Hi, next project. We need a tethered, wheeled camera crawler for surveying sewers. We'll build it to order for survey contractors, about 60 a year, one or two per customer. They work in bores from 500 to 1500 mm, and most of the paid work is in 600 to 700 mm pipe, where the camera has to sit on the pipe's centre. So its height must be adjustable from the reel, end to end within 15 s, and it must stay put if the power fails. The camera zooms, brings its own light, and must look straight at a joint all the way round: at least 100 degrees to either side, a full turn in 15 s, no limit on turns. The head should come off by hand for cleaning.

It goes down a 600 mm manhole and turns into the pipe in a small chamber, so no more than 750 long and 400 wide with the camera down, and 25 kg at most. It should do 30 m/min, turn on the spot, pull 120 N of tether drag and clear 50 mm of silt or brick. Our reel gives 120 V DC through 200 m of tether (7 ohm for the loop). Plan on 240 W of load on board. When a crawler gets stuck they haul it out by the tether, so its anchor has to take 5 kN. It must be IP68, for 10 m of sewage.

I'd like parts and labour under 7,000 euros, without the reel, and no big tooling bill before the first order. We have our own machine shop and assembly bench, and the usual suppliers around us: foundries, rubber and plastics moulders, sheet metal and welding, gear cutting, heat treatment and coating, printing bureaus, electronics assembly, and the bearing and motor catalogues.

## Design

**What the pipe asks for**

In a round pipe the tyres ride up the wall, so camera height depends on bore. On 220 mm tyres with a 277 mm track, the axle lies 149 mm below the centre of a 600 pipe and 206 mm below that of a 700. The camera must cover at least that range above the axle.

The load cases are a 5 kN pull on the tail, 1 bar of water outside, 0.5 bar of nitrogen inside when dry, 120 N of tether drag, and turning on the spot.

**Choosing the layout**

| Question | Option | Result |
|---|---|---|
| Drive | Motors across the body, at the wheels | Two 116 mm gearmotors, two 52 mm bearing cartridges and two 73 mm tyres make 482 mm; limit 400 |
| | **One lengthwise motor a side, gears to both axles** | 350 mm wide |
| Lift | Single parallelogram, 250 mm arms | 175 mm of rise, from 5 degrees above level, moves the camera 95 mm along the pipe and spoils the distance reading |
| | Telescopic mast | 62 mm between deck and lowered boom: three or more sliding stages in grit |
| | **Scissor with cranked arms** | 176 mm of rise, 23 mm of shift |
| Head | Pan and tilt | The pan column stands between the camera and part of the joint |
| | **Endless roll plus swing** | Swing to the joint, then roll round it |
| Housings | Castings | Patterns before the first order, and sealing faces still to mill |
| | **Milled from solid** | No tooling; suits 60 a year and the cost aim |

**Drive and steering**

Each side has a 75 W motor with a 111:1 gearhead and a 2:1 bevel pair. From 10,700 rpm that gives 48 rpm, or 33 m/min on the flat. Torque is 0.067 × 222 × 0.625 = 9.3 N m a side, taking 62.5 % efficiency.

Seven equal gears of module 1.25 and 38 teeth span the 285 mm wheelbase exactly (6 × 47.5). One keyed gear serves six places and one idler eight, which keeps setups few. If one wheel takes the whole 12.5 N m peak, tooth force is 12.5 / 0.02375 = 526 N. Contact stress is then 474 × √(526 × 2 / (8 × 47.5)) = 790 MPa, so the teeth are case-hardened.

| Axis | Needs | Has |
|---|---|---|
| Wheels, each side | at most 7.1 N m to turn on the spot at friction 0.6 (0.6 × 108 N × 0.11 m); 9.5 at 0.8 | 9.3 N m rated, 12.5 peak |
| Lift | about 230 N at the lowest pose | 500 N |
| Roll | 0.14 N m for a 1.4 kg head 10 mm off its axis, plus seals | 0.8 N m |
| Swing | seals and flat cable | 0.65 N m |

A wheel carrying twice its share, 108 N, with 86 N of side force at the tread as it skids round, loads the outer axle bearing with (108 × 82 + 86 × 110) / 27 = 678 N. At that bearing the 15 mm axle sees (108 × 55 + 86 × 110) / 331 = 47 MPa. Two lip seals stand back to back on a ground sleeve, one against water and one against gas. The wheels are bought scooter wheels with pneumatic tyres, far cheaper than our own. The belly clears the floor by 78 mm.

**Lift and boom**

The arms work from 15 to 48 degrees. Their 15.5 degree crank lays the upper limbs almost level when folded. The camera axis travels from 199 to 374 mm above a flat floor.

At the bottom the boom rises 3.9 times as fast as the rod moves, so about 59 N of boom, head and linkage needs 230 N before friction. A self-locking, submersible push rod with 100 mm of stroke at 8 mm/s takes 12.5 s and holds without power. It lies low between the rails. The nose has a curved relief because the lowered light ring hangs 30 mm below deck level.

**Camera head**

Two 12 mm gearmotors of 0.3 N m drive through 3:1 for roll and 2.5:1 for swing. Roll runs at 30 degrees a second through a 12-way slip ring. Swing is 110 degrees each way, with a stop pin just beyond. The camera's flat cable is coiled like a clock spring, so swinging only bends it. An M30 nut with three lugs couples the head by hand, and a flat lets it go on one way only.

Six lamps sit in a ring round the neck, under one pane without holes, and four more flank the lens of the 10x zoom camera.

**Keeping sewage out**

Body, boom and head are separate nitrogen-filled housings, each with its own valve. Covers seal on 1.5 mm cord. The 4 mm deck spans 68 mm; at 1 bar its stress is 0.75 × 0.1 × (68/4)² = 22 MPa.

**Materials and processes**

| Pieces | Material | Process and what it asks |
|---|---|---|
| Body, deck, covers, boom, fork, pod | 6061-T6 | milled; pocket corners to suit the cutter |
| Ring housing and face, wheel spacers | 6061-T6 | turned, then drilled and milled |
| Arms, rails, hook plates | 304, 4.76 mm | laser-cut flat; fitting holes finished afterwards |
| Axles, cartridges | 303 | turned |
| Seal sleeves, roll spindle | 420 | turned from bar at 30 HRC, seal tracks ground; grit asks for 45 HRC or more, so the tracks must be made harder |
| Drive gears | 16MnCr5 | hobbed, case-hardened |
| Head gears | brass C360 | hobbed |
| Pivot bushes; sliders | phosphor bronze; acetal | turned |
| Ring pane | PC | milled |
| Gear guard, coil cup | PA12 | powder-printed; thin walls and clips without tooling |

Motors, bevel gears, push rod, bearings, seals, slip ring, cameras, the lamps beside the lens, converter and connectors are bought.

**Power and cables**

An isolated converter accepts 43 to 160 V and gives 24 V. At 240 W of load it draws about 273 W, taking 88 % efficiency, so the tether carries 2.7 A, loses 2.7 × 7 = 19 V and leaves 101 V. Both drives take 178 W, boom and head 22 W, and push rod with rear camera 22 W: 222 W together.

The lift cable hangs in a free loop, 280 mm long, and folds into a trough under the boom. It and the push rod's lead plug into the deck.

**Assembly and service**

Motors and bevel pairs go into the body first, then gears, side covers, boards and deck. Rails and push rod follow, then the arms together with the boom, which is built on the bench, then the head and the wheels. The lift comes off whole by two plugs, one cable clip and four screws.

**Check against the brief**

| Target | Verdict |
|---|---|
| Bores 500 to 1500; centred in 600 to 700 | Met; centred from about 505 to 800, below centre in larger pipes |
| Lift within 15 s, holds unpowered | Met by rating: 12.5 s, self-locking |
| 100 degrees each side; endless turn in 15 s | Met: 110 degrees; 12 s |
| Head off by hand | Met: lugged nut |
| 750 × 400, through a 600 manhole | Met: 661 × 350, lift down, or 667 long with the head swung sideways; 279 high, so 448 across the diagonal |
| 25 kg | About 22 kg estimated; to be weighed |
| 30 m/min | Not shown: 33 on the flat, but in a pipe the tyres roll on their shoulders: 48.2 × 2π × 0.102 = 31 in a 600, 30 in a 500. The gearhead ratio must leave room for tyre squash |
| Turn on the spot | Met at friction 0.6; at 0.8 it may need a little of the peak torque |
| 120 N pull | Motors give 2 × 9.3 / 0.11 = 169 N; grip must reach 0.56, to be tested in slime; if it slips, add ballast (0.49 at 25 kg) or grippier tyres |
| 50 mm obstacles | Met: 78 mm under the belly |
| 120 V, 240 W on board | Met at rated loads: 222 W; motor peaks reach 283 W for moments, within the converter's 300 W |
| 5 kN anchor | Met by calculation for a pull straight astern: the eye's foot bends at 2500 × 8 / 171 = 117 MPa, under 304's yield of about 205, and each M6 screw carries 2500 / 20.1 = 124 MPa, under about 450. Missed for a pull straight up: the eye bends at 5000 × 22 / 299 = 368 MPa, so eye and screws must grow |
| IP68, 10 m | To be tested under water. Plain lip seals usually stop at 0.5 bar; they see 1 − 0.5 = 0.5, and 1 bar if the nitrogen is lost, so pressure-rated ones must be chosen first |
| 7,000 euros, no big tooling | Not costed, parts and hours are still to be priced; bought wheels, repeated gears and milling from solid serve it |

These weak spots stay open. There is no parking brake, only gearhead drag and, while there is power, shorted motors; the buyer must say whether it has to hold on a slope, which would take motor brakes. The cable loop is exposed and needs a guard. The wire's way down the boom leaves a wall of only 1 mm at the apron's back, so the apron must grow thicker; until then that hole's position needs checking on every boom.

design.py (build123d, millimetres) builds the pieces and their assembly, and ends with product, the parts list, where each made piece names the folder of its shop programs. Its other words: bodies: what moves as one, the first standing still; joins: how the copies of a body hold; joints: a tree, each at 0 in the pose drawn; loops: pins that close a linkage; couples: gears, screws, belts and cables; rolls: how it runs on the floor; cables: drawn only; order: each copy with the way it comes from, and how far; show: about six seconds of the product at work; along: threaded on before the wire is fixed; yearly: how many are made in a year; spec: the ratings, loads, sizes and flows of such a product; drives: what moves each axis; tools: tool points with their payload. Part 1 of 4:

FILE: design.py
"""Tethered pipe inspection crawler: four driven wheels, scissor lift, light ring and a roll-and-swing camera head.

+x is the crawler's left side and -y is ahead. Chassis pieces have their origin midway between the axles, boom pieces on the
camera axis, head pieces where the roll and swing axes cross. Turned pieces lie along their own z.
"""
from math import acos, atan, cos, degrees, hypot, pi, radians, sin, tan

from build123d import *


# ---- Standard parts
PITCH = {1.6: 0.35, 2: 0.4, 2.5: 0.45, 3: 0.5, 4: 0.7, 5: 0.8, 6: 1.0, 8: 1.25}
CLEAR = {1.6: 1.8, 2: 2.4, 2.5: 2.9, 3: 3.4, 4: 4.5, 5: 5.5, 6: 6.6}
CAP_HEAD = {1.6: (3, 1.5), 2: (3.8, 1.5), 2.5: (4.5, 2), 3: (5.5, 2.5), 4: (7, 3), 5: (8.5, 4), 6: (10, 5)}  # head, key
KEY_DEPTH = {2: (1.2, 1.0), 3: (1.8, 1.4), 4: (2.5, 1.8), 5: (3.0, 2.3)}  # DIN 6885: in the shaft, in the hub
BEARING = {"6002": (15, 32, 9), "608": (8, 22, 7), "6802": (15, 24, 5), "688": (8, 16, 5), "6903": (17, 30, 7), "6700": (10, 15, 3), "MR63": (3, 6, 2)}
CORD, GROOVE_W, GROOVE_DEPTH = 1.5, 2.1, 1.15  # face seals
LEAD_IN, PLAY, BONDED = 0.4, 0.04, 0.02  # chamfer of seats; running fit; room for retaining compound
TIGHT, DRIVEN, SNUG, FIRM = 0.02, 0.05, 0.008, 0.012  # press fits of pins; of bushes; k5 and N7 seats of ball bearings; m5 seats
PLATE, ROD_D = 4.76, 7.938  # 3/16 inch stainless plate; 5/16 inch ground rod

# ---- Wheels
WHEELBASE, TYRE_R, TYRE_X, TYRE_HALF, SIDEWALL_RIB_R = 285, 110, 138.5, 36, 78
AXLE_Z = TYRE_R
LUGS, GROOVE_GAP, TREAD_DEPTH, TREAD_GROOVES = 48, 3.2, 3.2, [(105.2, 9.5), (98.2, 26)]
TREAD_ZIGZAG = [(-1.6, 0), (0.2, 9.5), (1.6, 17.5), (0.4, 26), (-1, 38)]
RIM_R, RIM_HALF, BEAD_R = 57.5, 32, 50.8  # 4 inch bead seat
SPOKES, SPOKE_W, RIM_BORE, RIM_HUB_R = 10, 3.6, 35, 20.5
WHEEL_BOLTS, WHEEL_BOLT_R, RIM_BOSS = 5, 33.5, 14
VALVE_R = 37
SPACER_D, SPACER_FLANGE_D, SPACER_FROM, SPACER_FLANGE_X, SPACER_BLEND, RIM_SEAT_X = 56, 80, 77, 124, 2.8, 130

# ---- Body
BODY_HALF, BODY_END, BODY_LOW, BODY_TOP = 50, 187, -32, 39
BAY_HALF, BAY_FRONT, BAY_REAR, BAY_FLOOR, BAY_R, LEDGE_Z = 34, -173.5, 167, -26, 10, -18
WAIST_HALF, WAIST_Y = 32, 24  # thicker wall at the bevel shafts
DECK_T, DECK_HALF, DECK_FRONT, DECK_REAR = 4, 44.5, -184, 184
DECK_Z = BODY_TOP - DECK_T
COVER_T, COVER_END = 5, 180
COVER_X = BODY_HALF + COVER_T
NOSE_TIP, NOSE_STEP, NOSE_FACE, NOSE_TIP_HALF = -215.5, -208, -196, 37
NOSE_CRADLE, NOSE_CHIN, CRADLE_FLARE = (73, 71.5), (57, 20), 20  # radius and height of centre: the upper one flares ahead and takes the lowered light ring
NOSE_SCREW_X, NOSE_SCREW_Z, NOSE_SCREW_Y = 39, -5, -203
SOCKET_AT, REAR_CAMERA_AT, VALVE_AT, TOW_Z, TOW_SCREW_X = (0, 14), (23, 8), (-23, 8), -20, 22
REAR_CAMERA_D, REAR_FLANGE_T, REAR_CAMERA_SCREWS = 12, 4, (11, -13)  # above and below its axis: unequal, so that it fits upright only
MAIN_BOARD, MAIN_BOARD_Y, MAIN_HOLES = (64, 122), 92, (24, 56)
MAIN_PLUGS = {"supply": (13, 54), "link": (-2, 56.5), "brake": (-13, 55), "rear camera": (-2, 50), "lift": (-19, 5), "push rod": (22.5, 5),
              "left motor": (11, -54.5), "right motor": (-11, -54.5)}
DECK_SOCKETS, SOCKET_THREAD, SOCKET_RISE, PLUG_RISE = [(-23, 104), (22, -35)], 16, 6, 21  # for the lift cable and the push rod's lead
LIFT_CABLE_D, LOOP_AIM = 7, -7  # the loop starts so many degrees outward, and folds beside the push rod
CLIP_AHEAD, CLIP_ARM, CLIP_W, CLIP_POST = 31, 13.5, 9, 15  # the P-clip that aims it: from the plug, and from the cable to its screw
BOARD_T, BOARD_LEDGE, SPACER_H = 1.6, -13, 3
GAP_PAD, GAP_PAD_Y = (46, 48, 3.5), 68  # leads the heat of the step-down converters and bridges into the floor
BRICK, BRICK_HOLES, BRICK_Y = (57.9, 36.8, 12.7), (23.6, 13.1), 28  # DOSA quarter brick under the main board, from that board's middle
BRICK_PINS = [(25.4, 7.62, 1), (25.4, 0, 1), (25.4, -7.62, 1), (-25.4, -7.62, 1.5), (-25.4, -3.81, 1), (-25.4, 0, 1), (-25.4, 3.81, 1), (-25.4, 7.62, 1.5)]  # x, y and diameter
FILLER_T = 1.5  # under the brick, whose height varies by 0.5 either way
BRICK_FLOOR = BOARD_LEDGE + SPACER_H - BRICK[2] - FILLER_T
INLET_HALF, INLET_FLOOR = 20, -19  # the pocket goes on under the supply's plug, 7 below its pins
BRAKE_AT, EARTH_AT, LUG_FOOT, VALVE_THREAD = (3, 160), (26, 159), 0.8, 12
LINK_BOARD, STANDOFF_H, LINK_PLUGS = (56, 34), 18, {"main": (-13.6, 13.2), "tether": (12.5, 12.3)}  # over the brick

# ---- Wheel drive: gearmotor, bevel pair and a row of seven equal spur gears a side
MODULE, TEETH, GEAR_X, GEAR_W, GEAR_HUB = 1.25, 38, 40, 8, 4
GEAR_STEP = MODULE * TEETH
ROOM_R, ROOM_X = 26.5, 37
BEVEL_TEETH, BEVEL_FACE = (16, 32), 7
MOTOR_X, MOTOR_D, MOTOR_LENGTH, MOTOR_PILOT, MOTOR_BOLT_R = 16.5, 32, 116, 19, 13
BULKHEAD_Y, BULKHEAD_T, WEB_HALF, WEB_END, BRACKET_TOP = -53, 25, 4.2, 22, 15
NEEDLE_BEARING, NEEDLES_AT, PINION_BACK, MOTOR_SHAFT = (12, 16, 10), (4, 14.6), 27, (8, 3)  # HK1210; the shaft's diameter and flat
SLEEVE_FROM, SLEEVE_FLAT, SLEEVE_BORE, SLEEVE_PILOT = 3.5, (8.5, 19.5), (MOTOR_SHAFT[0] + PLAY, MOTOR_SHAFT[1] + PLAY / 2), (-0.5, 7)  # for the gearhead's shaft
BRACKET_SCREWS, BRACKET_DOWELS = [(0, -16), (0, 16)], [(0, -44), (0, 0)]
GUARD_T, GUARD_HALF, GUARD_Y, GUARD_SCREWS, HOOD_X, HOOD_R = 1.5, WAIST_HALF - 0.5, (-43, 24.5), [(0, -38), (0, 6)], 19, 22  # over the bevel gears
LEAD_CLIPS, CLIP_RIBS, CLIP_Z = {"left motor": (7, 3.4), "right motor": (-7, 3.4), "push rod": (14, 2.5)}, (-7, 23), 19.5  # x and diameter of the leads on the guard
CARRIER_D, CARRIER_FLANGE_D, CARRIER_T, CARRIER_SCREW = 42, 46, 2.5, 25.5  # the bevel wheel passes through its seat
BEARING_FLANGE = 1.1
CROWN_FROM, CROWN_BACK = 18, WAIST_HALF - BEARING_FLANGE
AXLE_D, AXLE_FROM, HUB_FROM, AXLE_END, HUB_THREAD, HUB_KEY, HUB_KEY_AT = 15, 37.7, 106, 135, 14, 25, 120.5
AXLE_BEARINGS, AXLE_SEAL, AXLE_SEALS_AT = (52, 79), (20, 30, 7), 97  # the two seals stand back to back: one faces the gas, one the water
LAND_FROM, LAND_GROOVE = AXLE_BEARINGS[1] + BEARING["6002"][2], (17.3, 96, 98)  # the hard sleeve under the lips, and the groove of its O-ring
CARTRIDGE_D, CARTRIDGE_PILOT, CARTRIDGE_NOSE, CARTRIDGE_END, CARTRIDGE_BOLT_R = 58, 36, 38, 104, 22.5
SPACER_END = AXLE_END + 1
COVER_SCREWS = [(y, z) for z in (-25, 25) for y in (-169, *((k + 0.5) * GEAR_STEP for k in range(-3, 3)), 169)]
DECK_SCREWS = [*((x, k * GEAR_STEP - 12) for x in (-40.5, 40.5) for k in range(-3, 4)), *((x, y) for y in (-180, 180) for x in (-15, 15))]

# ---- Hooks
HOOK_X, HOOK_BOLT_R, HOOK_BOLT_ANGLES, HOOK_EYE, HOOK_EYE_R, HOOK_STUD = 66.7, 24.5, (60, 120), (-4, 96), 10.5, (-21, 100)

# ---- Scissor lift
LOWER_LIMB, UPPER_LIMB, ARM_BEND, ARM_ANGLE, LOWEST_ANGLE, STROKE = 167, 172, 15.5, 38.5, 15, 100
FOOT_PIN_Y, RAIL_Z, PIN_D, BUSH_D, ARM_GAP = 161, 52, 8, 10, 3.5
INNER_X, OUTER_X = BODY_HALF - PLATE, BODY_HALF + ARM_GAP  # inner faces of the arms
BOOM_HALF = INNER_X - ARM_GAP
END_PLAY = 0.2  # beside cut plate and behind bearings
FLANGE_T = ARM_GAP - END_PLAY
UPPER_PIN = (-UPPER_LIMB * cos(radians(ARM_BEND)), -UPPER_LIMB * sin(radians(ARM_BEND)))
MID_Y, MID_Z = FOOT_PIN_Y - LOWER_LIMB * cos(radians(ARM_ANGLE)), AXLE_Z + RAIL_Z + LOWER_LIMB * sin(radians(ARM_ANGLE))
UPPER_SPAN, UPPER_Z = UPPER_LIMB * cos(radians(ARM_ANGLE - ARM_BEND)), MID_Z + UPPER_LIMB * sin(radians(ARM_ANGLE - ARM_BEND))
SHAFT_Y, TAIL_PIN_Y, GUIDE_PIN_Y = 2 * MID_Y - FOOT_PIN_Y, MID_Y + UPPER_SPAN, MID_Y - UPPER_SPAN
LOWEST_Y = FOOT_PIN_Y - 2 * LOWER_LIMB * cos(radians(LOWEST_ANGLE))
CROSS_FROM, CROSS_TO, CROSS_T, CROSS_DROP, CROSS_SCREWS = 27, 61, 7.94, 2.6, (32, 56)  # along the upper limb
RAIL_TOP, RAIL_END, RAIL_SLOT, SLOT_W = 63, 130, (-178, -52), 10.1
RAIL_SCREWS = [(y, z) for y in (-182.5, 124) for z in (44, 58)]
BLOCK_BACK, BLOCK_SLOPE, BLOCK_FLOOR, BLOCK_SCREWS = -178, -189, 46, [(-19.5, -191.5), (19.5, -191.5)]
FOOT_FRONT, FOOT_FACE, FOOT_SCREWS, ROD_EYE_Y, LUG_T = 118, 135.5, [(-30, 177), (30, 177)], 143.5, 8.2
BOSS_D, BOSS_T = 19, 4
PIN_SHOULDER, PIN_THREAD = 8.5, 8.7
PIN_SOCKETS, SOCKET_DEPTH = (4, 3), 3  # across flats, in the head and in the threaded end

# ---- Boom, from the camera axis
PIN_RISE = 5
CAMERA_Z = UPPER_Z - PIN_RISE
BOOM_FRONT, BOOM_REAR, TUB_HALF, TUB_LOW, TUB_TOP = -194, 235, 37, 12, 33
BAND_TOP, LID_TOP, CAP_TOP, LID_FRONT, RAMP = 43, 52, 60, -119, (-76, -58)
TAIL_FRONT, TAIL_LOW, GLAND_FACE, GLAND_Z = 176, -8, 168, 2.5
APRON_BACK, APRON_HALF = -175, 30
TROUGH_HALF, TROUGH_FRONT, TROUGH_TOP, TROUGH_ROOF = 13, 12, 17, 20  # in the belly: guides the lowered cable loop, and lets a socket onto the gland
WELL_HALF, WELL_Y, WELL_FLOOR, FRONT_WELL, DOWN_WAY_Y = 26, (-108, 224), 16, (12, -187.5, -128), -181
PASSAGE_D, PASSAGE_LENGTH, PASSAGE_SLANT, PASSAGE_AT, SUMP_FRONT = 10, 24, 12, (0, -106.5, 25.8), -156  # passes an 8-way SH plug
TUB_SEAM, SEAM_DEPTH = -136, 0.3  # the tub is one piece, and the seam in its sides a groove
LID_SCREWS = [(x, -94 + 96 * k) for x in (-33, 33) for k in range(4)]
CAP_SCREWS = [(x, y) for x in (-20, 20) for y in (-176, -133)]
LID_SEAT, CAP_SEAT = 47, 45
BOOM_BOARD, BOOM_BOARD_Y, BOOM_HOLES, BOOM_LEDGE = (46, 84), 50, (18, 37), 22
BOOM_PLUGS = {"power": (-5.5, 34.5), "signals": (5.5, 37.5), "head": (-4, -37.5), "ring": (8.5, -37.5)}
GUIDE_Y, GUIDE_LENGTH, GUIDE_W, GUIDE_LOW, GUIDE_LIP, GUIDE_SLOT, GUIDE_SCREW = -109, 126, 14, -3, 18, 104, (32.2, 58.5)
NECK_FACE, NECK_W, NECK_H, NECK_THREAD, NECK_SPIGOT = -228, 91, 48, 30, 10
NECK_TOP_SCREWS, NECK_SIDE_SCREWS = [(0, -20), (0, 20)], [(-22, -2), (22, -2)]

# ---- Light ring, its z ahead from the boom's front
RING_R, RING_BORE_R, RING_T, FACE_T, CHANNEL, CHANNEL_FLOOR = 80, 46, 14, 3.5, (54.5, 70.5), 5
PANE_T, RECESS, PANE_PLAY = 2, (51, 74.2), 0.2  # the pane lies between two rims of the housing, which carry the face
PANE_SEAT = RING_T - PANE_T - 0.1
RIM_SEAM = (11.5, 12)  # the housing is one piece, and the second seam on its rim a groove
LAMPS, LAMP_R, LENS_D = 6, 62.5, 15
RING_SCREWS = [(r * sin(radians(a)), r * cos(radians(a))) for r, first, step in ((76.3, 0, 30), (48.7, 30, 60)) for a in range(first, 360, step)]
RING_TIES = [(x, z) for x, z in RING_SCREWS if RING_BORE_R - 5 < z < RING_BORE_R]  # these two pass on into the boom
RING_FACE_SCREWS, RING_SCREW_SEAT = [p for p in RING_SCREWS if p not in RING_TIES], 1.6
RING_BOARD_SCREWS = [(58 * cos(radians(a)), 58 * sin(radians(a))) for a in range(100, 360, 120)]
RING_MOUNTS, RING_WIRE, RING_WIRE_D = [(-17, 56.5), (17, 56.5)], (9, 55.9), 4.2  # the hole passes a 2-way SH plug
RING_PLUG = (19.5, 59.4)

# ---- Camera head, its y from the swing axis toward the boom
POD_Y, ROLL, SWING, SWING_RANGE = -356, 11, 15, 110
HEAD_R, HEAD_FLAT, HEAD_TOP, CHEEK_IN, CHEEK_SEAM, FORK_TIP, FORK_REAR = 43, 41, 40.5, 24, 30, -35.5, 73
TIP_HALF, TIP_LAND, TIP_SLOPE_END, TIP_CORNER = 19, 28, -19.7, (36, -24)
ROOT_HEEL, ROOT_TOE, ROOT_ANGLE = 54.5, 31.5, 19
SCOOP_HALF, SCOOP_BACK, SCOOP_FLOOR = 17.5, -21.5, 31.5
CHEEK_SCREWS, CHEEK_SCREW_SEAT = [(x, y) for x in (-22.5, 22.5) for y in (-11, 67)], 34
CHEEK_ROOM, CHEEK_CEILING, CHEEK_BOSS, CHEEK_DOWELS = (16.5, 63), 37, 35.8, [(-22.5, 28), (22.5, 28)]
CAVITY, CAVITY_FLOOR = (60, 44), 45.5
CONE_SCREWS, CONE_DOWELS, CONE_SEAT = [(x, z) for x in (-36, 36) for z in (-8, 8)], [(-36, 0), (36, 0)], 5
HEAD_VALVE_X, HEAD_VALVE_SEAT, VALVE_WELL_D = -26, 11, 14  # the well takes a 7 mm socket
CONE_R, CONE_COLLAR, CONE_LENGTH, CONE_END_R = 41, 6, 35, 17
ROLL_BEARING, ROLL_BEARINGS, ROLL_LIP_D = BEARING["6903"], (-10, 17), 26.5  # from the cone's face; 27 apart, they bear 530 N across the fork's tip
ROLL_SEAL, ROLL_SEALS_AT, SEAL_RAMP = (22, 30, 4), 31, (19.6, 3.3)  # back to back; the spindle enters on a 20 degree ramp to DIN 3760
GEAR_ROOM_D, GEAR_ROOM, PINION_ROOM, ROLL_GEAR_Z, ROLL_HUB_D, ROLL_KEY = 40, 9, 8, 3.5, 21, (2, 6)
ROLL_CARRIER, ROLL_FLANGE_T, ROLL_SPIGOT, ROLL_CARRIER_HUB, ROLL_CARRIER_SCREW = (34.4, 42.6), 4, 2.5, 34, (13.5, 18)  # holds the front bearing
ROLL_SPAN = ROLL_BEARINGS[0] + ROLL_BEARING[2], ROLL_BEARINGS[1] - END_PLAY  # the roll gear's hubs lie between the inner rings
SPINDLE_NOSE, SPINDLE_SHOULDER = ROLL_BEARINGS[0] - 2.6, ROLL_BEARINGS[1] + ROLL_BEARING[2]
SMALL_MODULE, PINION_TEETH, ROLL_TEETH, SWING_TEETH, SMALL_GEAR_W = 0.5, 24, 72, 60, 4
ROLL_MOTOR_X = SMALL_MODULE * (PINION_TEETH + ROLL_TEETH) / 2
IDLER_Y = SMALL_MODULE * SWING_TEETH
SWING_MOTOR_Y = IDLER_Y + SMALL_MODULE * (SWING_TEETH + PINION_TEETH) / 2
MOTOR_PLATE_T, MOTOR_PLATE_HOLE, MOTOR_HOLE, SWING_SEAT, SWING_GEAR_Z = 1.21, 10.5, 4.5, 27, 31.3
PLATE_DOWEL_Y, PLATE_SLOT, HEAD_SHAFT = -3.6, 0.5, 11  # one dowel places a motor plate; the other clocks it, in a slot so much longer than wide
IDLER_SEAT, STOP_R, STOP_W, STOP_DEPTH, STOP_ANGLE = 3.5, 11, 3.6, 3, SWING_RANGE + 1
HEAD_BOARD, HEAD_BOARD_Y, HEAD_HOLES, HEAD_BOARD_T, WASHER_T = (29, 42), 32, [(-11, 18), (11, -17.5)], 1.0, 0.3
HEAD_PLUGS = {"slip ring": (-8, -17.3), "roll motor": (3, -17.3), "swing motor": (9, -6.5), "camera": (-0.8, 16.5)}
CUP_BORE, CUP_D, CUP_FLOOR, CUP_SCREW_X, CUP_SLIT_X, CUP_TOP = 18, 20, 2, 12.7, 6.5, CHEEK_CEILING - 0.3  # houses the coil of the camera's flat cable
LINER_D, LINER_FROM, LINER_SLIT, FLEX_T, FLEX_W, COIL_TURNS = 7, 14, 55, 0.2, 4.5, 3  # the liner's end is the coil's core
WIRE_WINDOW = (11, 54.5, 62.5)
POD_R, POD_FLAT, POD_FACE, POD_FRAME, FRAME_W = 42, 23.5, 13, 16, 46
BEZEL_W, BEZEL_T, BEZEL_SCREW, WINDOW_D, GLASS_D, GLASS_T = 43, 4, 16.7, 35, 40, 2
BEZEL_COUNTERBORE = (5.3, 2.5)  # for M2.5 cap screws
WINDOW_SEAL, GASKET_T, GASKET_SET = 35.5, 0.5, 0.1
CAMERA_D, CAMERA_BACK, CAMERA_PAD_T, CAMERA_GAP = 33, 34, 2, 1.4
CAMERA_W, CAMERA_CORNER, CAMERA_BODY, CAMERA_RIM = 26, 6.5, 17, 3  # its square body clocks it, and leaves room for the lamp leads
POD_LAMPS, POD_LAMP_D, POD_LAMP_DEPTH = [(x, z) for x in (-31.7, 31.7) for z in (-8.8, 8.8)], 11, 9
TRUNNION_D, TRUNNION_FROM, COLLAR_D, LAMP_WAY, LAMP_WAY_ANGLE = 10, 13.5, 11.5, (3, 26), 38
LAMP_WAY_OFF, SPOT_D, SPOT_BACK = 3.5, 4.763, 0.6  # each way starts square, in a 3/16 inch ball spot that is centred on its axis
ROOT_FLAT, ROOT_FLAT_END, ROOT_GROOVE = 4.3, 17.5, (8.4, 18.7, 20)  # in the pod a trunnion has a flat, an O-ring and a short press band
SWING_BEARING_Z, SEAL_WASHER_T, SWING_SEAL_ROOM = CHEEK_SEAM - BEARING["6700"][2], 0.46, (14, 5.2)
NUT_D, NUT_LUG_R, NUT_LENGTH, NUT_LIP, NUT_TURN = 39, 23, 17, 5, -45
SPINDLE_SEAT = NECK_FACE - NECK_SPIGOT - POD_Y - FORK_REAR  # from the cone's face to the neck's spigot
SPIGOT_D, SPIGOT_LENGTH, KEY_D, KEY_END = 20, 6.5, 18, 20  # from the seat; the key meets 12 before home, the nut 9 and the contacts 6
INSERT_D, SLIP_RING_LENGTH, SLIP_RING_END, PLUG_BODY, PLUG_LUG, NECK_ROOM = 12.5, 20, 17, 8, 3.2, 16
KEY_FLAT, SWING_FLAT = 7.5, 4
SWING_BORE, PINION_BORE = (TRUNNION_D + BONDED, SWING_FLAT + PLAY / 2), (3 + PLAY, 1 + PLAY / 2)  # D bores
KEY_BORE, ROOT_BORE = (KEY_D, KEY_FLAT + PLAY / 2), (TRUNNION_D, ROOT_FLAT + PLAY / 2)

DOWN, UP = (Align.CENTER, Align.CENTER, Align.MAX), (Align.CENTER, Align.CENTER, Align.MIN)
X, Y, Z = Vector(1, 0, 0), Vector(0, 1, 0), Vector(0, 0, 1)


# ---- Features and sketches that several pieces share
def at(point, out, across=None):
    """A place whose z points along out."""
    return Location(Plane(point, across or (Y if abs(Vector(out).X) > 0.9 else X), out))


def polar(r, angle):
    return r * cos(radians(angle)), r * sin(radians(angle))


def corners(half):
    return [(s * half[0], e * half[1]) for s in (-1, 1) for e in (-1, 1)]


def hole(d, depth):
    Cylinder(d / 2, depth, align=DOWN, mode=Mode.SUBTRACT)


def countersink(d):
    Cone(0, d / 2, d / 2, align=DOWN, mode=Mode.SUBTRACT)


def seat(d, depth):
    """A fitting bore with its lead-in."""
    hole(d, depth)
    Cone(d / 2, d / 2 + LEAD_IN, LEAD_IN, align=DOWN, mode=Mode.SUBTRACT)


def tap_drill(size):
    return round(size - PITCH[size], 2)


def tapped(size, depth):
    """A blind tapped hole: the drill goes two pitches deeper than the thread."""
    hole(size, depth)
    hole(tap_drill(size), depth + 2 * PITCH[size])


def outline(points, plane=Plane.XY):
    with BuildSketch(plane) as sketch:
        Polygon(*points, align=None)
    face = sketch.sketch.face()
    return face if face.normal_at().dot(plane.z_dir) > 0 else -face


def turned(*corners):
    """Half section through (diameter, z) corners; a third number chamfers that corner."""
    points = []
    for k, (d, z, *size) in enumerate(corners):
        here = Vector(d / 2, z)
        beside = [Vector(c[0] / 2, c[1]) for c in (corners[k - 1], corners[(k + 1) % len(corners)])]
        points += [here + (other - here).normalized() * size[0] for other in beside] if size else [here]
    return outline([(p.X, p.Y) for p in points], Plane.XZ)


def rounded(half, y0, y1, r, grow=0.0):
    with BuildSketch() as sketch:
        with Locations((0, (y0 + y1) / 2)):
            RectangleRounded(2 * (half + grow), y1 - y0 + 2 * grow, r + grow)
    return sketch.sketch.face()


def groove(loop, plane):
    """The seal's groove along loop(0), cut into the face that plane lies on."""
    extrude(plane * (loop(GROOVE_W / 2) - loop(-GROOVE_W / 2)), -GROOVE_DEPTH, dir=plane.z_dir, mode=Mode.SUBTRACT)


def round_loop(bore):
    """The loop of an O-ring of that bore."""
    return lambda grow: Face(Wire.make_circle((bore + CORD) / 2 + grow))


def room_loop(grow):
    """The row of seven gear pockets, with blended waists."""
    with BuildSketch() as sketch:
        with GridLocations(GEAR_STEP, 0, 7, 1):
            Circle(ROOM_R + grow)
        fillet([v for v in sketch.vertices() if abs(v.Y) > 5], 8 - grow)
    return sketch.sketch.face()


def side_loop(grow):
    return room_loop(2.6 + grow)


def deck_loop(grow):
    return rounded(BAY_HALF, BAY_FRONT, BAY_REAR, BAY_R, 2.3 + grow)


def lid_loop(grow):
    return rounded(WELL_HALF, *WELL_Y, 7, 2.2 + grow)


def cap_loop(grow):
    return rounded(*FRONT_WELL, 7, 2.2 + grow)


def cheek_loop(grow):
    half, rear = (size + 2.2 + grow for size in CHEEK_ROOM)
    with BuildSketch() as sketch:
        Rectangle(2 * half, rear, align=(Align.CENTER, Align.MIN))
        fillet(sketch.vertices().group_by(Axis.Y)[-1], 9.2 + grow)
        Circle(half)
    return sketch.sketch.face()


def cone_loop(grow):
    return rounded(CAVITY[0] / 2, -CAVITY[1] / 2, CAVITY[1] / 2, 10, 2.2 + grow)


def gear_outline(module, teeth):
    """Involute teeth, 20 degrees, with 0.06 module of backlash; one tooth lies on +x."""
    pitch, alpha = module * teeth / 2, radians(20)

    def flank(r):
        pressure = acos(min(1, pitch * cos(alpha) / r))
        return r, degrees((pi / 2 - 0.06) / teeth + tan(alpha) - alpha - tan(pressure) + pressure)

    rise = [flank(r) for r in (pitch - 1.25 * module, pitch, pitch + module)]
    rise[0] = rise[0][0], rise[0][1] + 10 / teeth  # the hob's rounded tip thickens the root
    edges = []
    for middle in (360 * k / teeth for k in range(teeth)):
        up, down = [polar(r, middle - a) for r, a in rise], [polar(r, middle + a) for r, a in rise[::-1]]
        edges += [Edge.make_three_point_arc(*up), Edge.make_line(up[-1], down[0]), Edge.make_three_point_arc(*down),
                  Edge.make_line(down[-1], polar(rise[0][0], middle + 360 / teeth - rise[0][1]))]
    return Face(Wire(edges))


def keyway(bore, key):
    """Through a hub, on its +x side."""
    Box(bore / 2 + KEY_DEPTH[key][1], key, 400, align=(Align.MIN, Align.CENTER, Align.CENTER), mode=Mode.SUBTRACT)


def keyseat(d, key, length, z):
    """In a shaft, on its +x side."""
    with BuildSketch(Plane((d / 2 - KEY_DEPTH[key][0], 0, z), Z, X)) as slot:
        SlotOverall(length, key)
    extrude(slot.sketch, key, mode=Mode.SUBTRACT)


def d_section(d, flat):
    """A round with one flat, so far from its centre."""
    with BuildSketch() as sketch:
        Circle(d / 2)
        with Locations((flat, 0)):
            Rectangle(d, d, align=(Align.MIN, Align.CENTER), mode=Mode.SUBTRACT)
    return sketch.sketch.face()


def front_plane(y):
    """Looks at the front: sketch x is x, sketch y is z, and it extrudes ahead."""
    return Plane.XZ.offset(-y)


# ---- Chassis
def clip_screw():
    """Where the screw of the lift cable's clip passes the deck, outside its seal."""
    return tuple(round(v, 1) for v in Vector(DECK_SOCKETS[0]) + Vector(-CLIP_ARM, -CLIP_AHEAD).rotate(Axis.Z, LOOP_AIM))[:2]


def make_body():
    with BuildPart() as body:
        with Locations((0, 0, BODY_LOW)):
            Box(2 * BODY_HALF, 2 * BODY_END, BODY_TOP - BODY_LOW, align=UP)
        extrude(Plane.XY.offset(DECK_Z) * rounded(DECK_HALF, DECK_FRONT, DECK_REAR, 7, 0.1), DECK_T, mode=Mode.SUBTRACT)
        with BuildSketch(Plane.XY.offset(BOARD_LEDGE)):  # the bay for motors and board
            add(rounded(BAY_HALF, BAY_FRONT, -WAIST_Y, BAY_R))
            add(rounded(BAY_HALF, WAIST_Y, BAY_REAR, BAY_R))
            Rectangle(2 * WAIST_HALF, 4 * WAIST_Y)
        extrude(amount=BODY_TOP - BOARD_LEDGE, mode=Mode.SUBTRACT)
        with BuildSketch(Plane.XY.offset(LEDGE_Z)):  # the bracket's ledge
            add(rounded(BAY_HALF, BAY_FRONT, -WAIST_Y, BAY_R))
            add(rounded(WAIST_HALF, BULKHEAD_Y, WAIST_Y + 3, BAY_R))
        extrude(amount=BOARD_LEDGE - LEDGE_Z, mode=Mode.SUBTRACT)
        brick_y = MAIN_BOARD_Y + BRICK_Y
        extrude(Plane.XY.offset(BRICK_FLOOR) * rounded(BAY_HALF, brick_y - 24, brick_y + 24, BAY_R), BOARD_LEDGE - BRICK_FLOOR, mode=Mode.SUBTRACT)
        extrude(Plane.XY.offset(INLET_FLOOR) * rounded(INLET_HALF, brick_y, BAY_REAR, BAY_R), BOARD_LEDGE - INLET_FLOOR, mode=Mode.SUBTRACT)
        with BuildSketch(Plane.XY.offset(BAY_FLOOR)):  # the floor under motors and bevel wheels
            add(rounded(BAY_HALF, BAY_FRONT, BULKHEAD_Y - 4, BAY_R))
            with GridLocations(2 * WAIST_HALF - 22, 0, 2, 1):
                RectangleRounded(22, 2 * WAIST_Y + 6, BAY_R)
        extrude(amount=LEDGE_Z - BAY_FLOOR, mode=Mode.SUBTRACT)
        groove(deck_loop, Plane.XY.offset(DECK_Z))
        with Locations(*((x, y, DECK_Z) for x, y in DECK_SCREWS)):
            tapped(3, 7)
        with Locations((*clip_screw(), DECK_Z)):
            tapped(3, 6)
        with Locations(*((x, y, DECK_Z) for x, y in FOOT_SCREWS)):
            tapped(5, 12)
        with Locations(*((x, y, LEDGE_Z) for x, y in BRACKET_SCREWS)):
            tapped(4, 8.5)
        with Locations(*((x, y, LEDGE_Z) for x, y in BRACKET_DOWELS)):
            hole(4 - TIGHT, 6)
        with Locations((*BRAKE_AT, INLET_FLOOR), *((x, MAIN_BOARD_Y + y, BOARD_LEDGE) for x, y in corners(MAIN_HOLES))):
            tapped(3, 7)
        with Locations((*EARTH_AT, BOARD_LEDGE)):
            tapped(4, 8.5)
        for s in (1, -1):
            face = Plane((s * BODY_HALF, 0, 0), Y * s, X * s)
            extrude(face * room_loop(0), ROOM_X - BODY_HALF, dir=face.z_dir, mode=Mode.SUBTRACT)
            groove(side_loop, face)
            with Locations(*(at((s * BODY_HALF, y, z), X * s) for y, z in COVER_SCREWS)):
                tapped(4, 8.5)
            with Locations(*(at((s * ROOM_X, k * GEAR_STEP, 0), X * s) for k in (-2, -1, 1, 2))):
                seat(8, ROOM_X - BAY_HALF)
            with Locations(at((s * ROOM_X, 0, 0), X * s)):
                seat(CARRIER_D, ROOM_X - WAIST_HALF)
            with Locations(*(at((s * ROOM_X, e * CARRIER_SCREW, 0), X * s) for e in (1, -1))):
                hole(3, ROOM_X - WAIST_HALF)
        with Locations(*(at((s * NOSE_SCREW_X, -BODY_END, NOSE_SCREW_Z), -Y) for s in (1, -1))):
            tapped(5, 10.5)
        with Locations(*(at((s * TOW_SCREW_X, BODY_END, TOW_Z), Y) for s in (1, -1))):
            tapped(6, 14)
        for (x, z), size in ((SOCKET_AT, 16), (REAR_CAMERA_AT, REAR_CAMERA_D + 0.2), (VALVE_AT, VALVE_THREAD)):
            with Locations(at((x, BODY_END, z), Y)):
                hole(size, BODY_END - BAY_REAR + 2)
        with Locations(*(at((REAR_CAMERA_AT[0], BODY_END, REAR_CAMERA_AT[1] + z), Y) for z in REAR_CAMERA_SCREWS)):
            tapped(3, 7)
    return body.part


def make_side_cover():
    """Its z points outward from the body's side, its x along the body."""
    with BuildPart() as cover:
        with BuildSketch():
            RectangleRounded(2 * COVER_END, -2 * BODY_LOW, 3)
        extrude(amount=COVER_T)
        with Locations(*((y, z, COVER_T) for y, z in COVER_SCREWS)):
            hole(CLEAR[4], COVER_T)
        with Locations((0, 0, COVER_T)), GridLocations(WHEELBASE, 0, 2, 1):
            seat(CARTRIDGE_PILOT, COVER_X - AXLE_BEARINGS[0] + END_PLAY)
            hole(29, COVER_T)
        with Locations(Rot(180, 0, 0)):  # from the inside
            hole(24, 2)
            with Locations(*((k * GEAR_STEP, 0) for k in (-2, -1, 1, 2))):
                seat(8, 3)
            with GridLocations(WHEELBASE, 0, 2, 1), PolarLocations(CARTRIDGE_BOLT_R, 6, 30):
                hole(CLEAR[3], COVER_T)
                countersink(6.72)
    return cover.part


def make_deck():
    with BuildPart() as deck:
        extrude(rounded(DECK_HALF, DECK_FRONT, DECK_REAR, 7), DECK_T)
        with Locations((0, 0, DECK_T)):
            with Locations(*DECK_SCREWS):
                hole(CLEAR[3], DECK_T)
                countersink(6.72)
            with Locations(*FOOT_SCREWS):
                hole(CLEAR[5], DECK_T)
            with Locations(clip_screw()):
                hole(CLEAR[3], DECK_T)
            with Locations(*DECK_SOCKETS):
                hole(SOCKET_THREAD + 0.2, DECK_T)
    return deck.part


def nose_half(y):
    """The nose and the block on it taper toward the front."""
    return BODY_HALF + (NOSE_TIP_HALF - BODY_HALF) * (y + BODY_END) / (NOSE_TIP + BODY_END)


def make_nose():
    with BuildPart() as nose:
        plan = [(BODY_HALF, -BODY_END), (-BODY_HALF, -BODY_END), (-NOSE_TIP_HALF, NOSE_TIP), (NOSE_TIP_HALF, NOSE_TIP)]
        extrude(outline(plan, Plane.XY.offset(BODY_LOW)), BODY_TOP - BODY_LOW)
        (r, z), depth = NOSE_CRADLE, NOSE_FACE - NOSE_TIP
        with Locations(at((0, NOSE_FACE, z), -Y, Z)):
            Cone(r, r + depth * tan(radians(CRADLE_FLARE)), depth, align=UP, mode=Mode.SUBTRACT)
        with BuildSketch(front_plane(NOSE_STEP)):
            with Locations((0, NOSE_CHIN[1])):
                Circle(NOSE_CHIN[0])
        extrude(amount=NOSE_STEP - NOSE_TIP, mode=Mode.SUBTRACT)
        for s in (1, -1):
            with Locations(at((s * NOSE_SCREW_X, NOSE_STEP, NOSE_SCREW_Z), -Y)):
                hole(9.5, NOSE_SCREW_Y - NOSE_STEP)
                hole(CLEAR[5], -BODY_END - NOSE_STEP)
        with Locations(*((x, y, BODY_TOP) for x, y in BLOCK_SCREWS)):
            tapped(4, 10.5)
    return nose.part


def make_tow_eye():  # takes the tether's strain relief
    """Its z points astern from the tail wall."""
    with BuildPart() as eye:
        with BuildSketch():
            RectangleRounded(2 * TOW_SCREW_X + 16, 16, 4)
        extrude(amount=8)
        with BuildSketch(Plane.XZ):
            with Locations((0, 30)):
                Circle(14)
                Rectangle(28, 22, align=(Align.CENTER, Align.MAX))
                Circle(7, mode=Mode.SUBTRACT)
        extrude(amount=4, both=True)
        with Locations((0, 0, 8)), GridLocations(2 * TOW_SCREW_X, 0, 2, 1):
            hole(CLEAR[6], 8)
    return eye.part


def make_motor_bracket():
    with BuildPart() as bracket:
        with BuildSketch(Plane.XY.offset(LEDGE_Z)) as plan:
            with Locations((0, BULKHEAD_Y)):
                Rectangle(2 * WAIST_HALF - 3, BULKHEAD_T, align=(Align.CENTER, Align.MIN))
                Rectangle(2 * WEB_HALF, WEB_END - BULKHEAD_Y, align=(Align.CENTER, Align.MIN))
        extrude(amount=BRACKET_TOP - LEDGE_Z)
        with Locations(at((WEB_HALF, 0, 0), X)):
            seat(BEARING["688"][1] - SNUG, 2 * WEB_HALF)
        with Locations(*((x, y, BRACKET_TOP) for x, y in BRACKET_SCREWS)):
            hole(CLEAR[4], BRACKET_TOP - LEDGE_Z)
        with Locations(*((x, y, BRACKET_TOP) for x, y in GUARD_SCREWS)):
            tapped(3, 5.5)
        with Locations(*(at((x, y, LEDGE_Z), -Z) for x, y in BRACKET_DOWELS)):
            seat(4 + BONDED, 5)
        with Locations(at((0, BULKHEAD_Y, 0), -Y)), GridLocations(2 * MOTOR_X, 0, 2, 1):
            seat(MOTOR_PILOT, 3.5)
            hole(NEEDLE_BEARING[1] - SNUG, BULKHEAD_T)
            with PolarLocations(MOTOR_BOLT_R, 4, 45):
                hole(CLEAR[3], BULKHEAD_T)
    return bracket.part


def make_gear_guard():
    """Shuts the bevel gears off from the leads: a floor over the pinions, a hood over each wheel and a skirt astern."""
    front, rear = GUARD_Y
    with BuildPart() as guard:
        with Locations((0, front, BRACKET_TOP)):
            Box(2 * GUARD_HALF, rear - front, GUARD_T, align=(Align.CENTER, Align.MIN, Align.MIN))
        with BuildSketch(Plane.YZ.offset(HOOD_X)) as hood:
            Circle(HOOD_R + GUARD_T)
            with Locations((0, BRACKET_TOP)):
                Rectangle(4 * HOOD_R, HOOD_R, align=(Align.CENTER, Align.MIN), mode=Mode.INTERSECT)
        extrude(hood.sketch, GUARD_HALF - HOOD_X)
        with Locations(at((GUARD_HALF, 0, 0), X)):
            hole(2 * HOOD_R, GUARD_HALF - HOOD_X - GUARD_T)
        split(bisect_by=Plane.YZ)
        mirror(about=Plane.YZ)
        with Locations((0, rear, BRACKET_TOP)):
            Box(2 * GUARD_HALF, GUARD_T, BRACKET_TOP - BOARD_LEDGE - 1, align=(Align.CENTER, Align.MAX, Align.MAX))
        for y in CLIP_RIBS:  # the leads are pressed into keyholes
            with BuildSketch(front_plane(y)) as rib:
                with Locations((0, BRACKET_TOP + GUARD_T)):
                    Rectangle(2 * HOOD_X, 6, align=(Align.CENTER, Align.MIN))
                for x, d in LEAD_CLIPS.values():
                    with Locations((x, CLIP_Z)):
                        Circle(d / 2 + 0.1, mode=Mode.SUBTRACT)
                        Rectangle(0.75 * d, 6, align=(Align.CENTER, Align.MIN), mode=Mode.SUBTRACT)
            extrude(rib.sketch, GUARD_T, both=True)
        with Locations((0, 0, BRACKET_TOP + GUARD_T)):
            with Locations(*GUARD_SCREWS):
                hole(CLEAR[3], GUARD_T)
            with Locations(*BRACKET_SCREWS):
                hole(CAP_HEAD[4][0] + 1, GUARD_T)
    return guard.part


def make_pinion_shaft():
    """It runs in two needle bearings, which take the teeth's force off the gearhead; z = 0 is the gearhead's flange."""
    (d, flat), journal, shoulder = MOTOR_SHAFT, NEEDLE_BEARING[0], -BULKHEAD_Y - PINION_BACK
    start, end = SLEEVE_FROM, shoulder + 12
    with BuildPart() as shaft:
        revolve(turned((0, start), (journal, start, LEAD_IN), (journal, shoulder), (d, shoulder), (d, end, LEAD_IN), (0, end)), Axis.Z)
        fillet(shaft.edges().filter_by(GeomType.CIRCLE).filter_by_position(Axis.Z, shoulder, shoulder).sort_by(SortBy.RADIUS)[0], 0.6)
        with BuildSketch(Plane.XZ), Locations((flat, shoulder + 0.6)):  # the flat runs out with the cutter's radius
            RectangleRounded(d, end, 3.3, align=Align.MIN)
        extrude(amount=d, both=True, mode=Mode.SUBTRACT)
        extrude(d_section(*SLEEVE_BORE), SLEEVE_FLAT[1], mode=Mode.SUBTRACT)
        with Locations(at((0, 0, start), -Z)):
            hole(d + 0.2, SLEEVE_FLAT[0] - start)
            with Locations((SLEEVE_PILOT[0], 0)):  # room for the broach's chips
                hole(SLEEVE_PILOT[1], SLEEVE_FLAT[1] + 1.5 - start)
    return shaft.part


def make_cartridge():
    """Like most pieces on the axles, its z is the distance from the crawler's middle."""
    inner, bore, (_, seal, width) = AXLE_BEARINGS[0], BEARING["6002"][1] - SNUG, AXLE_SEAL
    with BuildPart() as cartridge:
        revolve(turned((bore, inner, LEAD_IN), (CARTRIDGE_PILOT - PLAY, inner, LEAD_IN), (CARTRIDGE_PILOT - PLAY, COVER_X), (CARTRIDGE_D, COVER_X, 0.3),
                       (CARTRIDGE_D, HOOK_X, 0.5), (CARTRIDGE_NOSE, HOOK_X), (CARTRIDGE_NOSE, CARTRIDGE_END, 1), (seal, CARTRIDGE_END, 0.8),
                       (seal, AXLE_SEALS_AT - width), (26, AXLE_SEALS_AT - width), (26, LAND_FROM), (bore, LAND_FROM)), Axis.Z)
        with Locations(at((0, 0, COVER_X), -Z)), PolarLocations(CARTRIDGE_BOLT_R, 6, 30):
            tapped(3, 6)
        groove(round_loop(52), Plane((0, 0, COVER_X), X, -Z))
        with Locations(*((*polar(HOOK_BOLT_R, a), HOOK_X) for a in HOOK_BOLT_ANGLES)):
            tapped(4, 7)
    return cartridge.part


def clip_groove(d, groove_d, z):
    """DIN 471 groove, 1.1 wide from z."""
    return (d, z), (groove_d, z), (groove_d, z + 1.1), (d, z + 1.1)


def make_axle():
    collar, journal, end = (AXLE_BEARINGS[0] + BEARING["6002"][2], AXLE_BEARINGS[1]), AXLE_D + SNUG, AXLE_D - BONDED
    with BuildPart() as axle:
        revolve(turned((0, AXLE_FROM), (journal, AXLE_FROM, LEAD_IN), *clip_groove(journal, 14.3, GEAR_X - 1.1), (journal, collar[0]), (18, collar[0], 0.3), (18, collar[1], 0.3),
                       (journal, collar[1]), (journal, LAND_FROM - 0.5), (end, LAND_FROM), (end, AXLE_END, 0.8), (0, AXLE_END)), Axis.Z)
        keyseat(AXLE_D, 5, 10, GEAR_X + 6)
        keyseat(AXLE_D, 5, HUB_KEY, HUB_KEY_AT)
        with Locations((0, 0, AXLE_END)):
            tapped(6, HUB_THREAD)
    return axle.part


def make_seal_sleeve():
    """The lips' hardened and ground track, clamped between the outer bearing and the wheel's hub."""
    land, (d, start, end) = AXLE_SEAL[0], LAND_GROOVE
    with BuildPart() as sleeve:
        revolve(turned((AXLE_D, LAND_FROM, 0.3), (land - 0.8, LAND_FROM), (land, LAND_FROM + 1.5), (land, HUB_FROM, 0.2), (AXLE_D, HUB_FROM, 0.2),
                       (AXLE_D, end), (d, end), (d, start), (AXLE_D, start)), Axis.Z)
    return sleeve.part


def make_bearing_carrier():
    """Bevel shaft, wheel and bearing are built on it at the bench, and go in and out as one."""
    bore, top = BEARING["6802"][1] - SNUG, ROOM_X + CARRIER_T
    with BuildPart() as carrier:
        with BuildSketch(Plane.XY.offset(ROOM_X)) as flange:
            Circle(CARRIER_FLANGE_D / 2)
            SlotCenterToCenter(2 * CARRIER_SCREW, 10)
            fillet([v for v in flange.vertices() if abs(hypot(v.X, v.Y) - CARRIER_FLANGE_D / 2) < 0.01 and abs(v.Y) > 1], 2.5)
        extrude(amount=CARRIER_T)
        revolve(turned((0, WAIST_HALF), (CARRIER_D - PLAY, WAIST_HALF, LEAD_IN), (CARRIER_D - PLAY, ROOM_X), (0, ROOM_X)), Axis.Z)
        with Locations(at((0, 0, WAIST_HALF), -Z)):
            seat(bore, top - WAIST_HALF)
        with Locations((0, 0, top)), GridLocations(2 * CARRIER_SCREW, 0, 2, 1):
            hole(CLEAR[3], CARRIER_T)
            countersink(6.72)
    return carrier.part


def make_bevel_shaft():
    step, end = WEB_HALF + BEARING_FLANGE + END_PLAY, GEAR_X + GEAR_W
    with BuildPart() as shaft:
        revolve(turned((0, 0.4), (8 - BONDED, 0.4, LEAD_IN), (8 - BONDED, step), (10 - BONDED, step, 0.3), (10 - BONDED, CROWN_BACK), (AXLE_D + FIRM, CROWN_BACK, LEAD_IN),
                       *clip_groove(AXLE_D + FIRM, 14.3, end), (AXLE_D + FIRM, end + 2.6, LEAD_IN), (0, end + 2.6)), Axis.Z)
        keyseat(10, 3, 10, CROWN_BACK - 6.5)
        keyseat(AXLE_D, 5, 10, end - 6)
    return shaft.part


def make_axle_gear():  # also on the bevel shafts
    with BuildPart() as gear:
        extrude(gear_outline(MODULE, TEETH), GEAR_W)
        Cylinder(11.5, GEAR_W + GEAR_HUB - 0.5, align=UP)
        Cylinder(9.2, GEAR_W + GEAR_HUB, align=UP)  # bears on the inner ring only
        with Locations((0, 0, GEAR_W + GEAR_HUB), Rot(180, 0, 0)):
            seat(AXLE_D + 0.02, GEAR_W + GEAR_HUB)
        keyway(AXLE_D, 5)
    return gear.part


def make_idler():
    with BuildPart() as gear:
        extrude(gear_outline(MODULE, TEETH), GEAR_W)
        with Locations((0, 0, GEAR_W)):
            seat(BEARING["608"][1] - SNUG, BEARING["608"][2])
            hole(19, GEAR_W)
    return gear.part


def make_idler_pin():
    collar, end = GEAR_X + GEAR_W - BEARING["608"][2], BODY_HALF + 2.5
    with BuildPart() as pin:
        revolve(turned((0, BAY_HALF), (8 + TIGHT, BAY_HALF, 0.3), (8 + TIGHT, ROOM_X), (12, ROOM_X), (12, collar, 0.3), (8 + SNUG, collar), (8 + SNUG, GEAR_X + GEAR_W),
                       (8 - PLAY, GEAR_X + GEAR_W + 1), (8 - PLAY, end, LEAD_IN), (0, end)), Axis.Z)
    return pin.part


def make_wheel_spacer():
    with BuildPart() as spacer:
        revolve(turned((AXLE_D, HUB_FROM, 0.3), (CARTRIDGE_NOSE + 3, HUB_FROM), (CARTRIDGE_NOSE + 3, SPACER_FROM, 0.5), (SPACER_D, SPACER_FROM, 1),
                       (SPACER_D, 83), (SPACER_D - 2, 83), (SPACER_D - 2, 85), (SPACER_D, 85), (SPACER_D, SPACER_FLANGE_X), (SPACER_FLANGE_D, SPACER_FLANGE_X, 0.5),
                       (SPACER_FLANGE_D, RIM_SEAT_X, 0.5), (RIM_BORE - 0.1, RIM_SEAT_X), (RIM_BORE - 0.1, SPACER_END, 0.8), (AXLE_D, SPACER_END, 0.3)), Axis.Z)
        fillet(spacer.edges().filter_by(GeomType.CIRCLE).filter_by_position(Axis.Z, SPACER_FLANGE_X, SPACER_FLANGE_X).sort_by(SortBy.RADIUS)[0], SPACER_BLEND)
        keyway(AXLE_D, 5)
        with Locations((0, 0, RIM_SEAT_X)), PolarLocations(WHEEL_BOLT_R, WHEEL_BOLTS, 180 / WHEEL_BOLTS):
            hole(5, RIM_SEAT_X - SPACER_FLANGE_X)
    return spacer.part


def make_hub_washer():
    with BuildPart() as washer:
        revolve(turned((CLEAR[6], 0), (24, 0), (24, 3, 0.8), (CLEAR[6], 3, 0.3)), Axis.Z)
    return washer.part

def make_hook():
    """Its origin is on the front axle, its x points astern."""
    y, z = HOOK_EYE
    with BuildPart() as hook:
        with BuildSketch() as plate:
            Polygon((-26.5, 12), (19, 12), (19, 58), (8, 66.5), (y, 68), (y - HOOK_EYE_R, 82), (y - HOOK_EYE_R, z), (y, z), (3, 86.5), (19, 91), (19, 109.5), (14, 114.5),
                    (-22, 114.5), (-26.5, 109.5), align=None)
            fillet([v for v in plate.vertices() if 67 < v.Y < 83], 10)
            with Locations(HOOK_EYE):
                Circle(HOOK_EYE_R, mode=Mode.SUBTRACT)
            Circle(CARTRIDGE_NOSE / 2 + 0.2, mode=Mode.SUBTRACT)
            with Locations(*(polar(HOOK_BOLT_R, a) for a in HOOK_BOLT_ANGLES)):
                Circle(CLEAR[4] / 2, mode=Mode.SUBTRACT)
        extrude(amount=PLATE)
    return hook.part


def make_hook_stud():
    with BuildPart() as stud:
        revolve(turned((0, 0), (9.5, 0), (9.5, 3.5, 0.6), (0, 3.5)), Axis.Z)
    return stud.part


# ---- Lift
def make_front_block():
    with BuildPart() as block:
        half = [(nose_half(NOSE_FACE), NOSE_FACE), (BODY_HALF, -BODY_END), (INNER_X, -BODY_END), (INNER_X, BLOCK_BACK)]
        extrude(outline(half + [(-x, y) for x, y in half[::-1]], Plane.XY.offset(BODY_TOP)), RAIL_TOP - BODY_TOP)
        slope = [(NOSE_FACE, BLOCK_FLOOR), (BLOCK_SLOPE, RAIL_TOP), (NOSE_FACE, RAIL_TOP)]
        extrude(outline(slope, Plane.YZ), BODY_HALF, both=True, mode=Mode.SUBTRACT)
        extrude(Plane.XY.offset(BLOCK_FLOOR) * rounded(25, NOSE_TIP, -186.5, 3.3), RAIL_TOP, mode=Mode.SUBTRACT)  # room for the lowered neck
        with BuildSketch(front_plane(BLOCK_BACK)):  # window on the push rod's eye
            with Locations((0, BLOCK_FLOOR)):
                RectangleRounded(20, 8.5, 1.7, align=(Align.CENTER, Align.MIN))
        extrude(amount=10, mode=Mode.SUBTRACT)
        with Locations((0, NOSE_FACE - 2, BODY_TOP + 1.5)):  # thumb tab
            Box(16, 4, BLOCK_FLOOR - BODY_TOP - 1.5, align=UP)
        with Locations(*((x, y, BLOCK_FLOOR) for x, y in BLOCK_SCREWS)):
            hole(CLEAR[4], BLOCK_FLOOR - BODY_TOP)
        with Locations(*(at((s * INNER_X, y, z), X * s) for s in (1, -1) for y, z in RAIL_SCREWS[:2])):
            tapped(4, 8.5)
    return block.part


def make_lift_foot():
    with BuildPart() as foot:
        half = [(38, FOOT_FACE), (38, FOOT_FRONT), (INNER_X, FOOT_FRONT), (INNER_X, RAIL_END), (BOOM_HALF, RAIL_END + ARM_GAP), (BOOM_HALF, DECK_REAR)]
        with BuildSketch(Plane.XY.offset(BODY_TOP)) as plan:
            Polygon(*half, *((-x, y) for x, y in half[::-1]), align=None)
            fillet([v for v in plan.vertices() if v.Y > RAIL_END], 3.3)
        extrude(amount=RAIL_TOP - BODY_TOP)
        extrude(Plane.XY.offset(RAIL_Z - LUG_T / 2) * rounded(24, FOOT_FRONT, 170, 6), RAIL_TOP, mode=Mode.SUBTRACT)
        with Locations((0, ROD_EYE_Y, RAIL_Z - LUG_T / 2)):
            hole(6, RAIL_Z)
        with Locations(*((x, y, RAIL_TOP) for x, y in FOOT_SCREWS)):
            hole(9.5, 8)
            hole(CLEAR[5], RAIL_TOP - BODY_TOP)
        for s in (1, -1):
            with Locations(at((s * BOOM_HALF, FOOT_PIN_Y, RAIL_Z), X * s)):
                tapped(6, 10)
            with Locations(*(at((s * INNER_X, y, z), X * s) for y, z in RAIL_SCREWS[2:])):
                hole(4, INNER_X - 38)
    return foot.part


def make_rail():
    """Flat, its x along the crawler and its y upward."""
    with BuildPart() as rail:
        with BuildSketch():
            with Locations((-BODY_END, BODY_TOP)):
                Rectangle(RAIL_END + BODY_END, RAIL_TOP - BODY_TOP, align=Align.MIN)
            with Locations((sum(RAIL_SLOT) / 2, RAIL_Z)):
                SlotOverall(RAIL_SLOT[1] - RAIL_SLOT[0], SLOT_W + END_PLAY, mode=Mode.SUBTRACT)
            with Locations(*RAIL_SCREWS):
                Circle(CLEAR[4] / 2, mode=Mode.SUBTRACT)
        extrude(amount=PLATE)
    return rail.part


def cross_point(along):
    """On the middle plane of the cross plate, in the inner arm's coordinates."""
    return Vector(-along, -CROSS_DROP).rotate(Axis.Z, ARM_BEND)


def make_inner_arm():
    """Its origin is the middle pin and its x runs to the foot; the crank lets it fold over the rail."""
    with BuildPart() as arm:
        with BuildSketch():
            Polygon((-168, -38.3), (-163.4, -53.7), (-55, -22), (5, -9.5), (55, -3), (57, 4), (134, 13), (160.5, -7.6), (174.8, 6.2), (152, 34), (35, 24), align=None)
            for centre, r in ((UPPER_PIN, 8.1), ((0, 0), 11), ((LOWER_LIMB, 0), 10.1)):
                with Locations(centre):
                    Circle(r)
        extrude(amount=PLATE)
        with Locations((0, 0, PLATE)):
            with Locations((0, 0), (LOWER_LIMB, 0)):
                hole(BUSH_D, PLATE)
            with Locations(UPPER_PIN):
                hole(PIN_D - TIGHT, PLATE)
            with Locations(*map(cross_point, CROSS_SCREWS)):
                hole(CLEAR[4], PLATE)
    return arm.part


def make_outer_arm():
    """Its origin is the middle pin and its x runs to the cross shaft."""
    with BuildPart() as arm:
        with BuildSketch():
            Polygon((-169.4, -38.3), (-162, -53.7), (-93, -22), (-62, -18), (-50, -25), (-19, -20), (19, -11), (150, 4), (161, -6.6), (175.8, 1.5), (172, 18), (166, 22),
                    (9, 4.5), (-9, 3), (-105, -11), align=None)
            for centre, r in ((UPPER_PIN, 8.6), ((0, 0), 10.5), ((LOWER_LIMB, 0), 9)):
                with Locations(centre):
                    Circle(r)
        extrude(amount=PLATE)
        with Locations((0, 0, PLATE)):
            hole(6, PLATE)
            with Locations(UPPER_PIN):
                hole(PIN_D - TIGHT, PLATE)
            with Locations((LOWER_LIMB, 0)):
                hole(CLEAR[5], PLATE)
    return arm.part


def make_arm_boss():
    """Thickens the outer arm for the middle pin's thread."""
    with BuildPart() as boss:
        revolve(turned((6, 0), (BOSS_D, 0), (BOSS_D, BOSS_T, 0.6), (6, BOSS_T)), Axis.Z)
    return boss.part


def make_cross_plate():
    with BuildPart() as plate:
        Box(2 * INNER_X, CROSS_TO - CROSS_FROM, CROSS_T)
        with Locations(*(at((s * INNER_X, (CROSS_FROM + CROSS_TO) / 2 - along, 0), X * s) for s in (1, -1) for along in CROSS_SCREWS)):
            tapped(4, 7)
    return plate.part


def make_cross_shaft():
    with BuildPart() as shaft:
        revolve(turned((0, -OUTER_X), (ROD_D, -OUTER_X, 0.3), (ROD_D, OUTER_X, 0.3), (0, OUTER_X)), Axis.Z)
        with Locations((0, 0, OUTER_X), at((0, 0, -OUTER_X), -Z)):
            tapped(5, 8.5)
    return shaft.part


def make_pivot_pin():
    """A shoulder screw that a key turns from either end: z = 0 is its shoulder, the M6 end points to -z."""
    top = PIN_SHOULDER + 4
    with BuildPart() as pin:
        revolve(turned((0, -PIN_THREAD), (6, -PIN_THREAD, 0.7), (6, -1.6), (4.6, -1.6), (4.6, 0), (PIN_D - PLAY, 0, 0.2), (PIN_D - PLAY, PIN_SHOULDER), (14, PIN_SHOULDER),
                       (14, top, 0.8), (0, top)), Axis.Z)
        for end, flats in zip((Plane.XY.offset(top), Plane((0, 0, -PIN_THREAD), X, -Z)), PIN_SOCKETS):
            with BuildSketch(end):
                RegularPolygon(flats / 2, 6, major_radius=False)
            extrude(amount=-SOCKET_DEPTH, mode=Mode.SUBTRACT)
            with Locations(end):
                hole(flats - 0.1, SOCKET_DEPTH + 1.5)
    return pin.part


def flanged(bore, outside, length, flange):
    return turned((bore, -FLANGE_T, 0.3), (flange, -FLANGE_T, 0.3), (flange, 0), (outside, 0), (outside, length, 0.3), (bore, length, 0.2))


def make_pivot_bush():
    """Its bore closes by the press fit's interference."""
    with BuildPart() as bush:
        revolve(flanged(PIN_D + DRIVEN, BUSH_D + DRIVEN, PLATE - END_PLAY, 19), Axis.Z)
    return bush.part


def make_slider():
    with BuildPart() as slider:
        revolve(flanged(PIN_D + 0.1, SLOT_W - 0.15, PLATE, 16), Axis.Z)
    return slider.part


def make_tail_boss():
    """Bearing of the boom's tail pin; z = 0 lies on the boom's side."""
    top, bore = OUTER_X - END_PLAY - TUB_HALF, PIN_D + PLAY + DRIVEN
    with BuildPart() as boss:
        revolve(turned((bore, -9), (12 + DRIVEN, -9, 0.5), (12 + DRIVEN, 0), (28, 0), (28, 10, 0.8), (16, 10), (16, top, 0.5), (bore, top, LEAD_IN)), Axis.Z)
    return boss.part


def make_guide():
    """The left one, about the middle of its slot's outer face."""
    with BuildPart() as guide:
        lip = TUB_HALF - BOOM_HALF
        section = [(0, GUIDE_LOW), (0, GUIDE_LIP), (lip, GUIDE_LIP), (lip, TUB_LOW), (-GUIDE_W, TUB_LOW), (-GUIDE_W, GUIDE_LOW)]
        extrude(outline([(x, z - PIN_RISE) for x, z in section], Plane.XZ), GUIDE_LENGTH / 2, both=True)
        with BuildSketch(Plane.YZ):
            RectangleRounded(GUIDE_SLOT, SLOT_W, 3.3)
        extrude(amount=-GUIDE_W, mode=Mode.SUBTRACT)
        with Locations((GUIDE_SCREW[0] - BOOM_HALF, 0, TUB_LOW - PIN_RISE)), GridLocations(0, 2 * GUIDE_SCREW[1], 1, 2):
            hole(CLEAR[4], TUB_LOW - GUIDE_LOW)
    return guide.part


# ---- Boom
def passage():
    """The cables' way from well to well, under both seals; its z points astern and up."""
    return at(PASSAGE_AT, (0, *polar(1, PASSAGE_SLANT)))
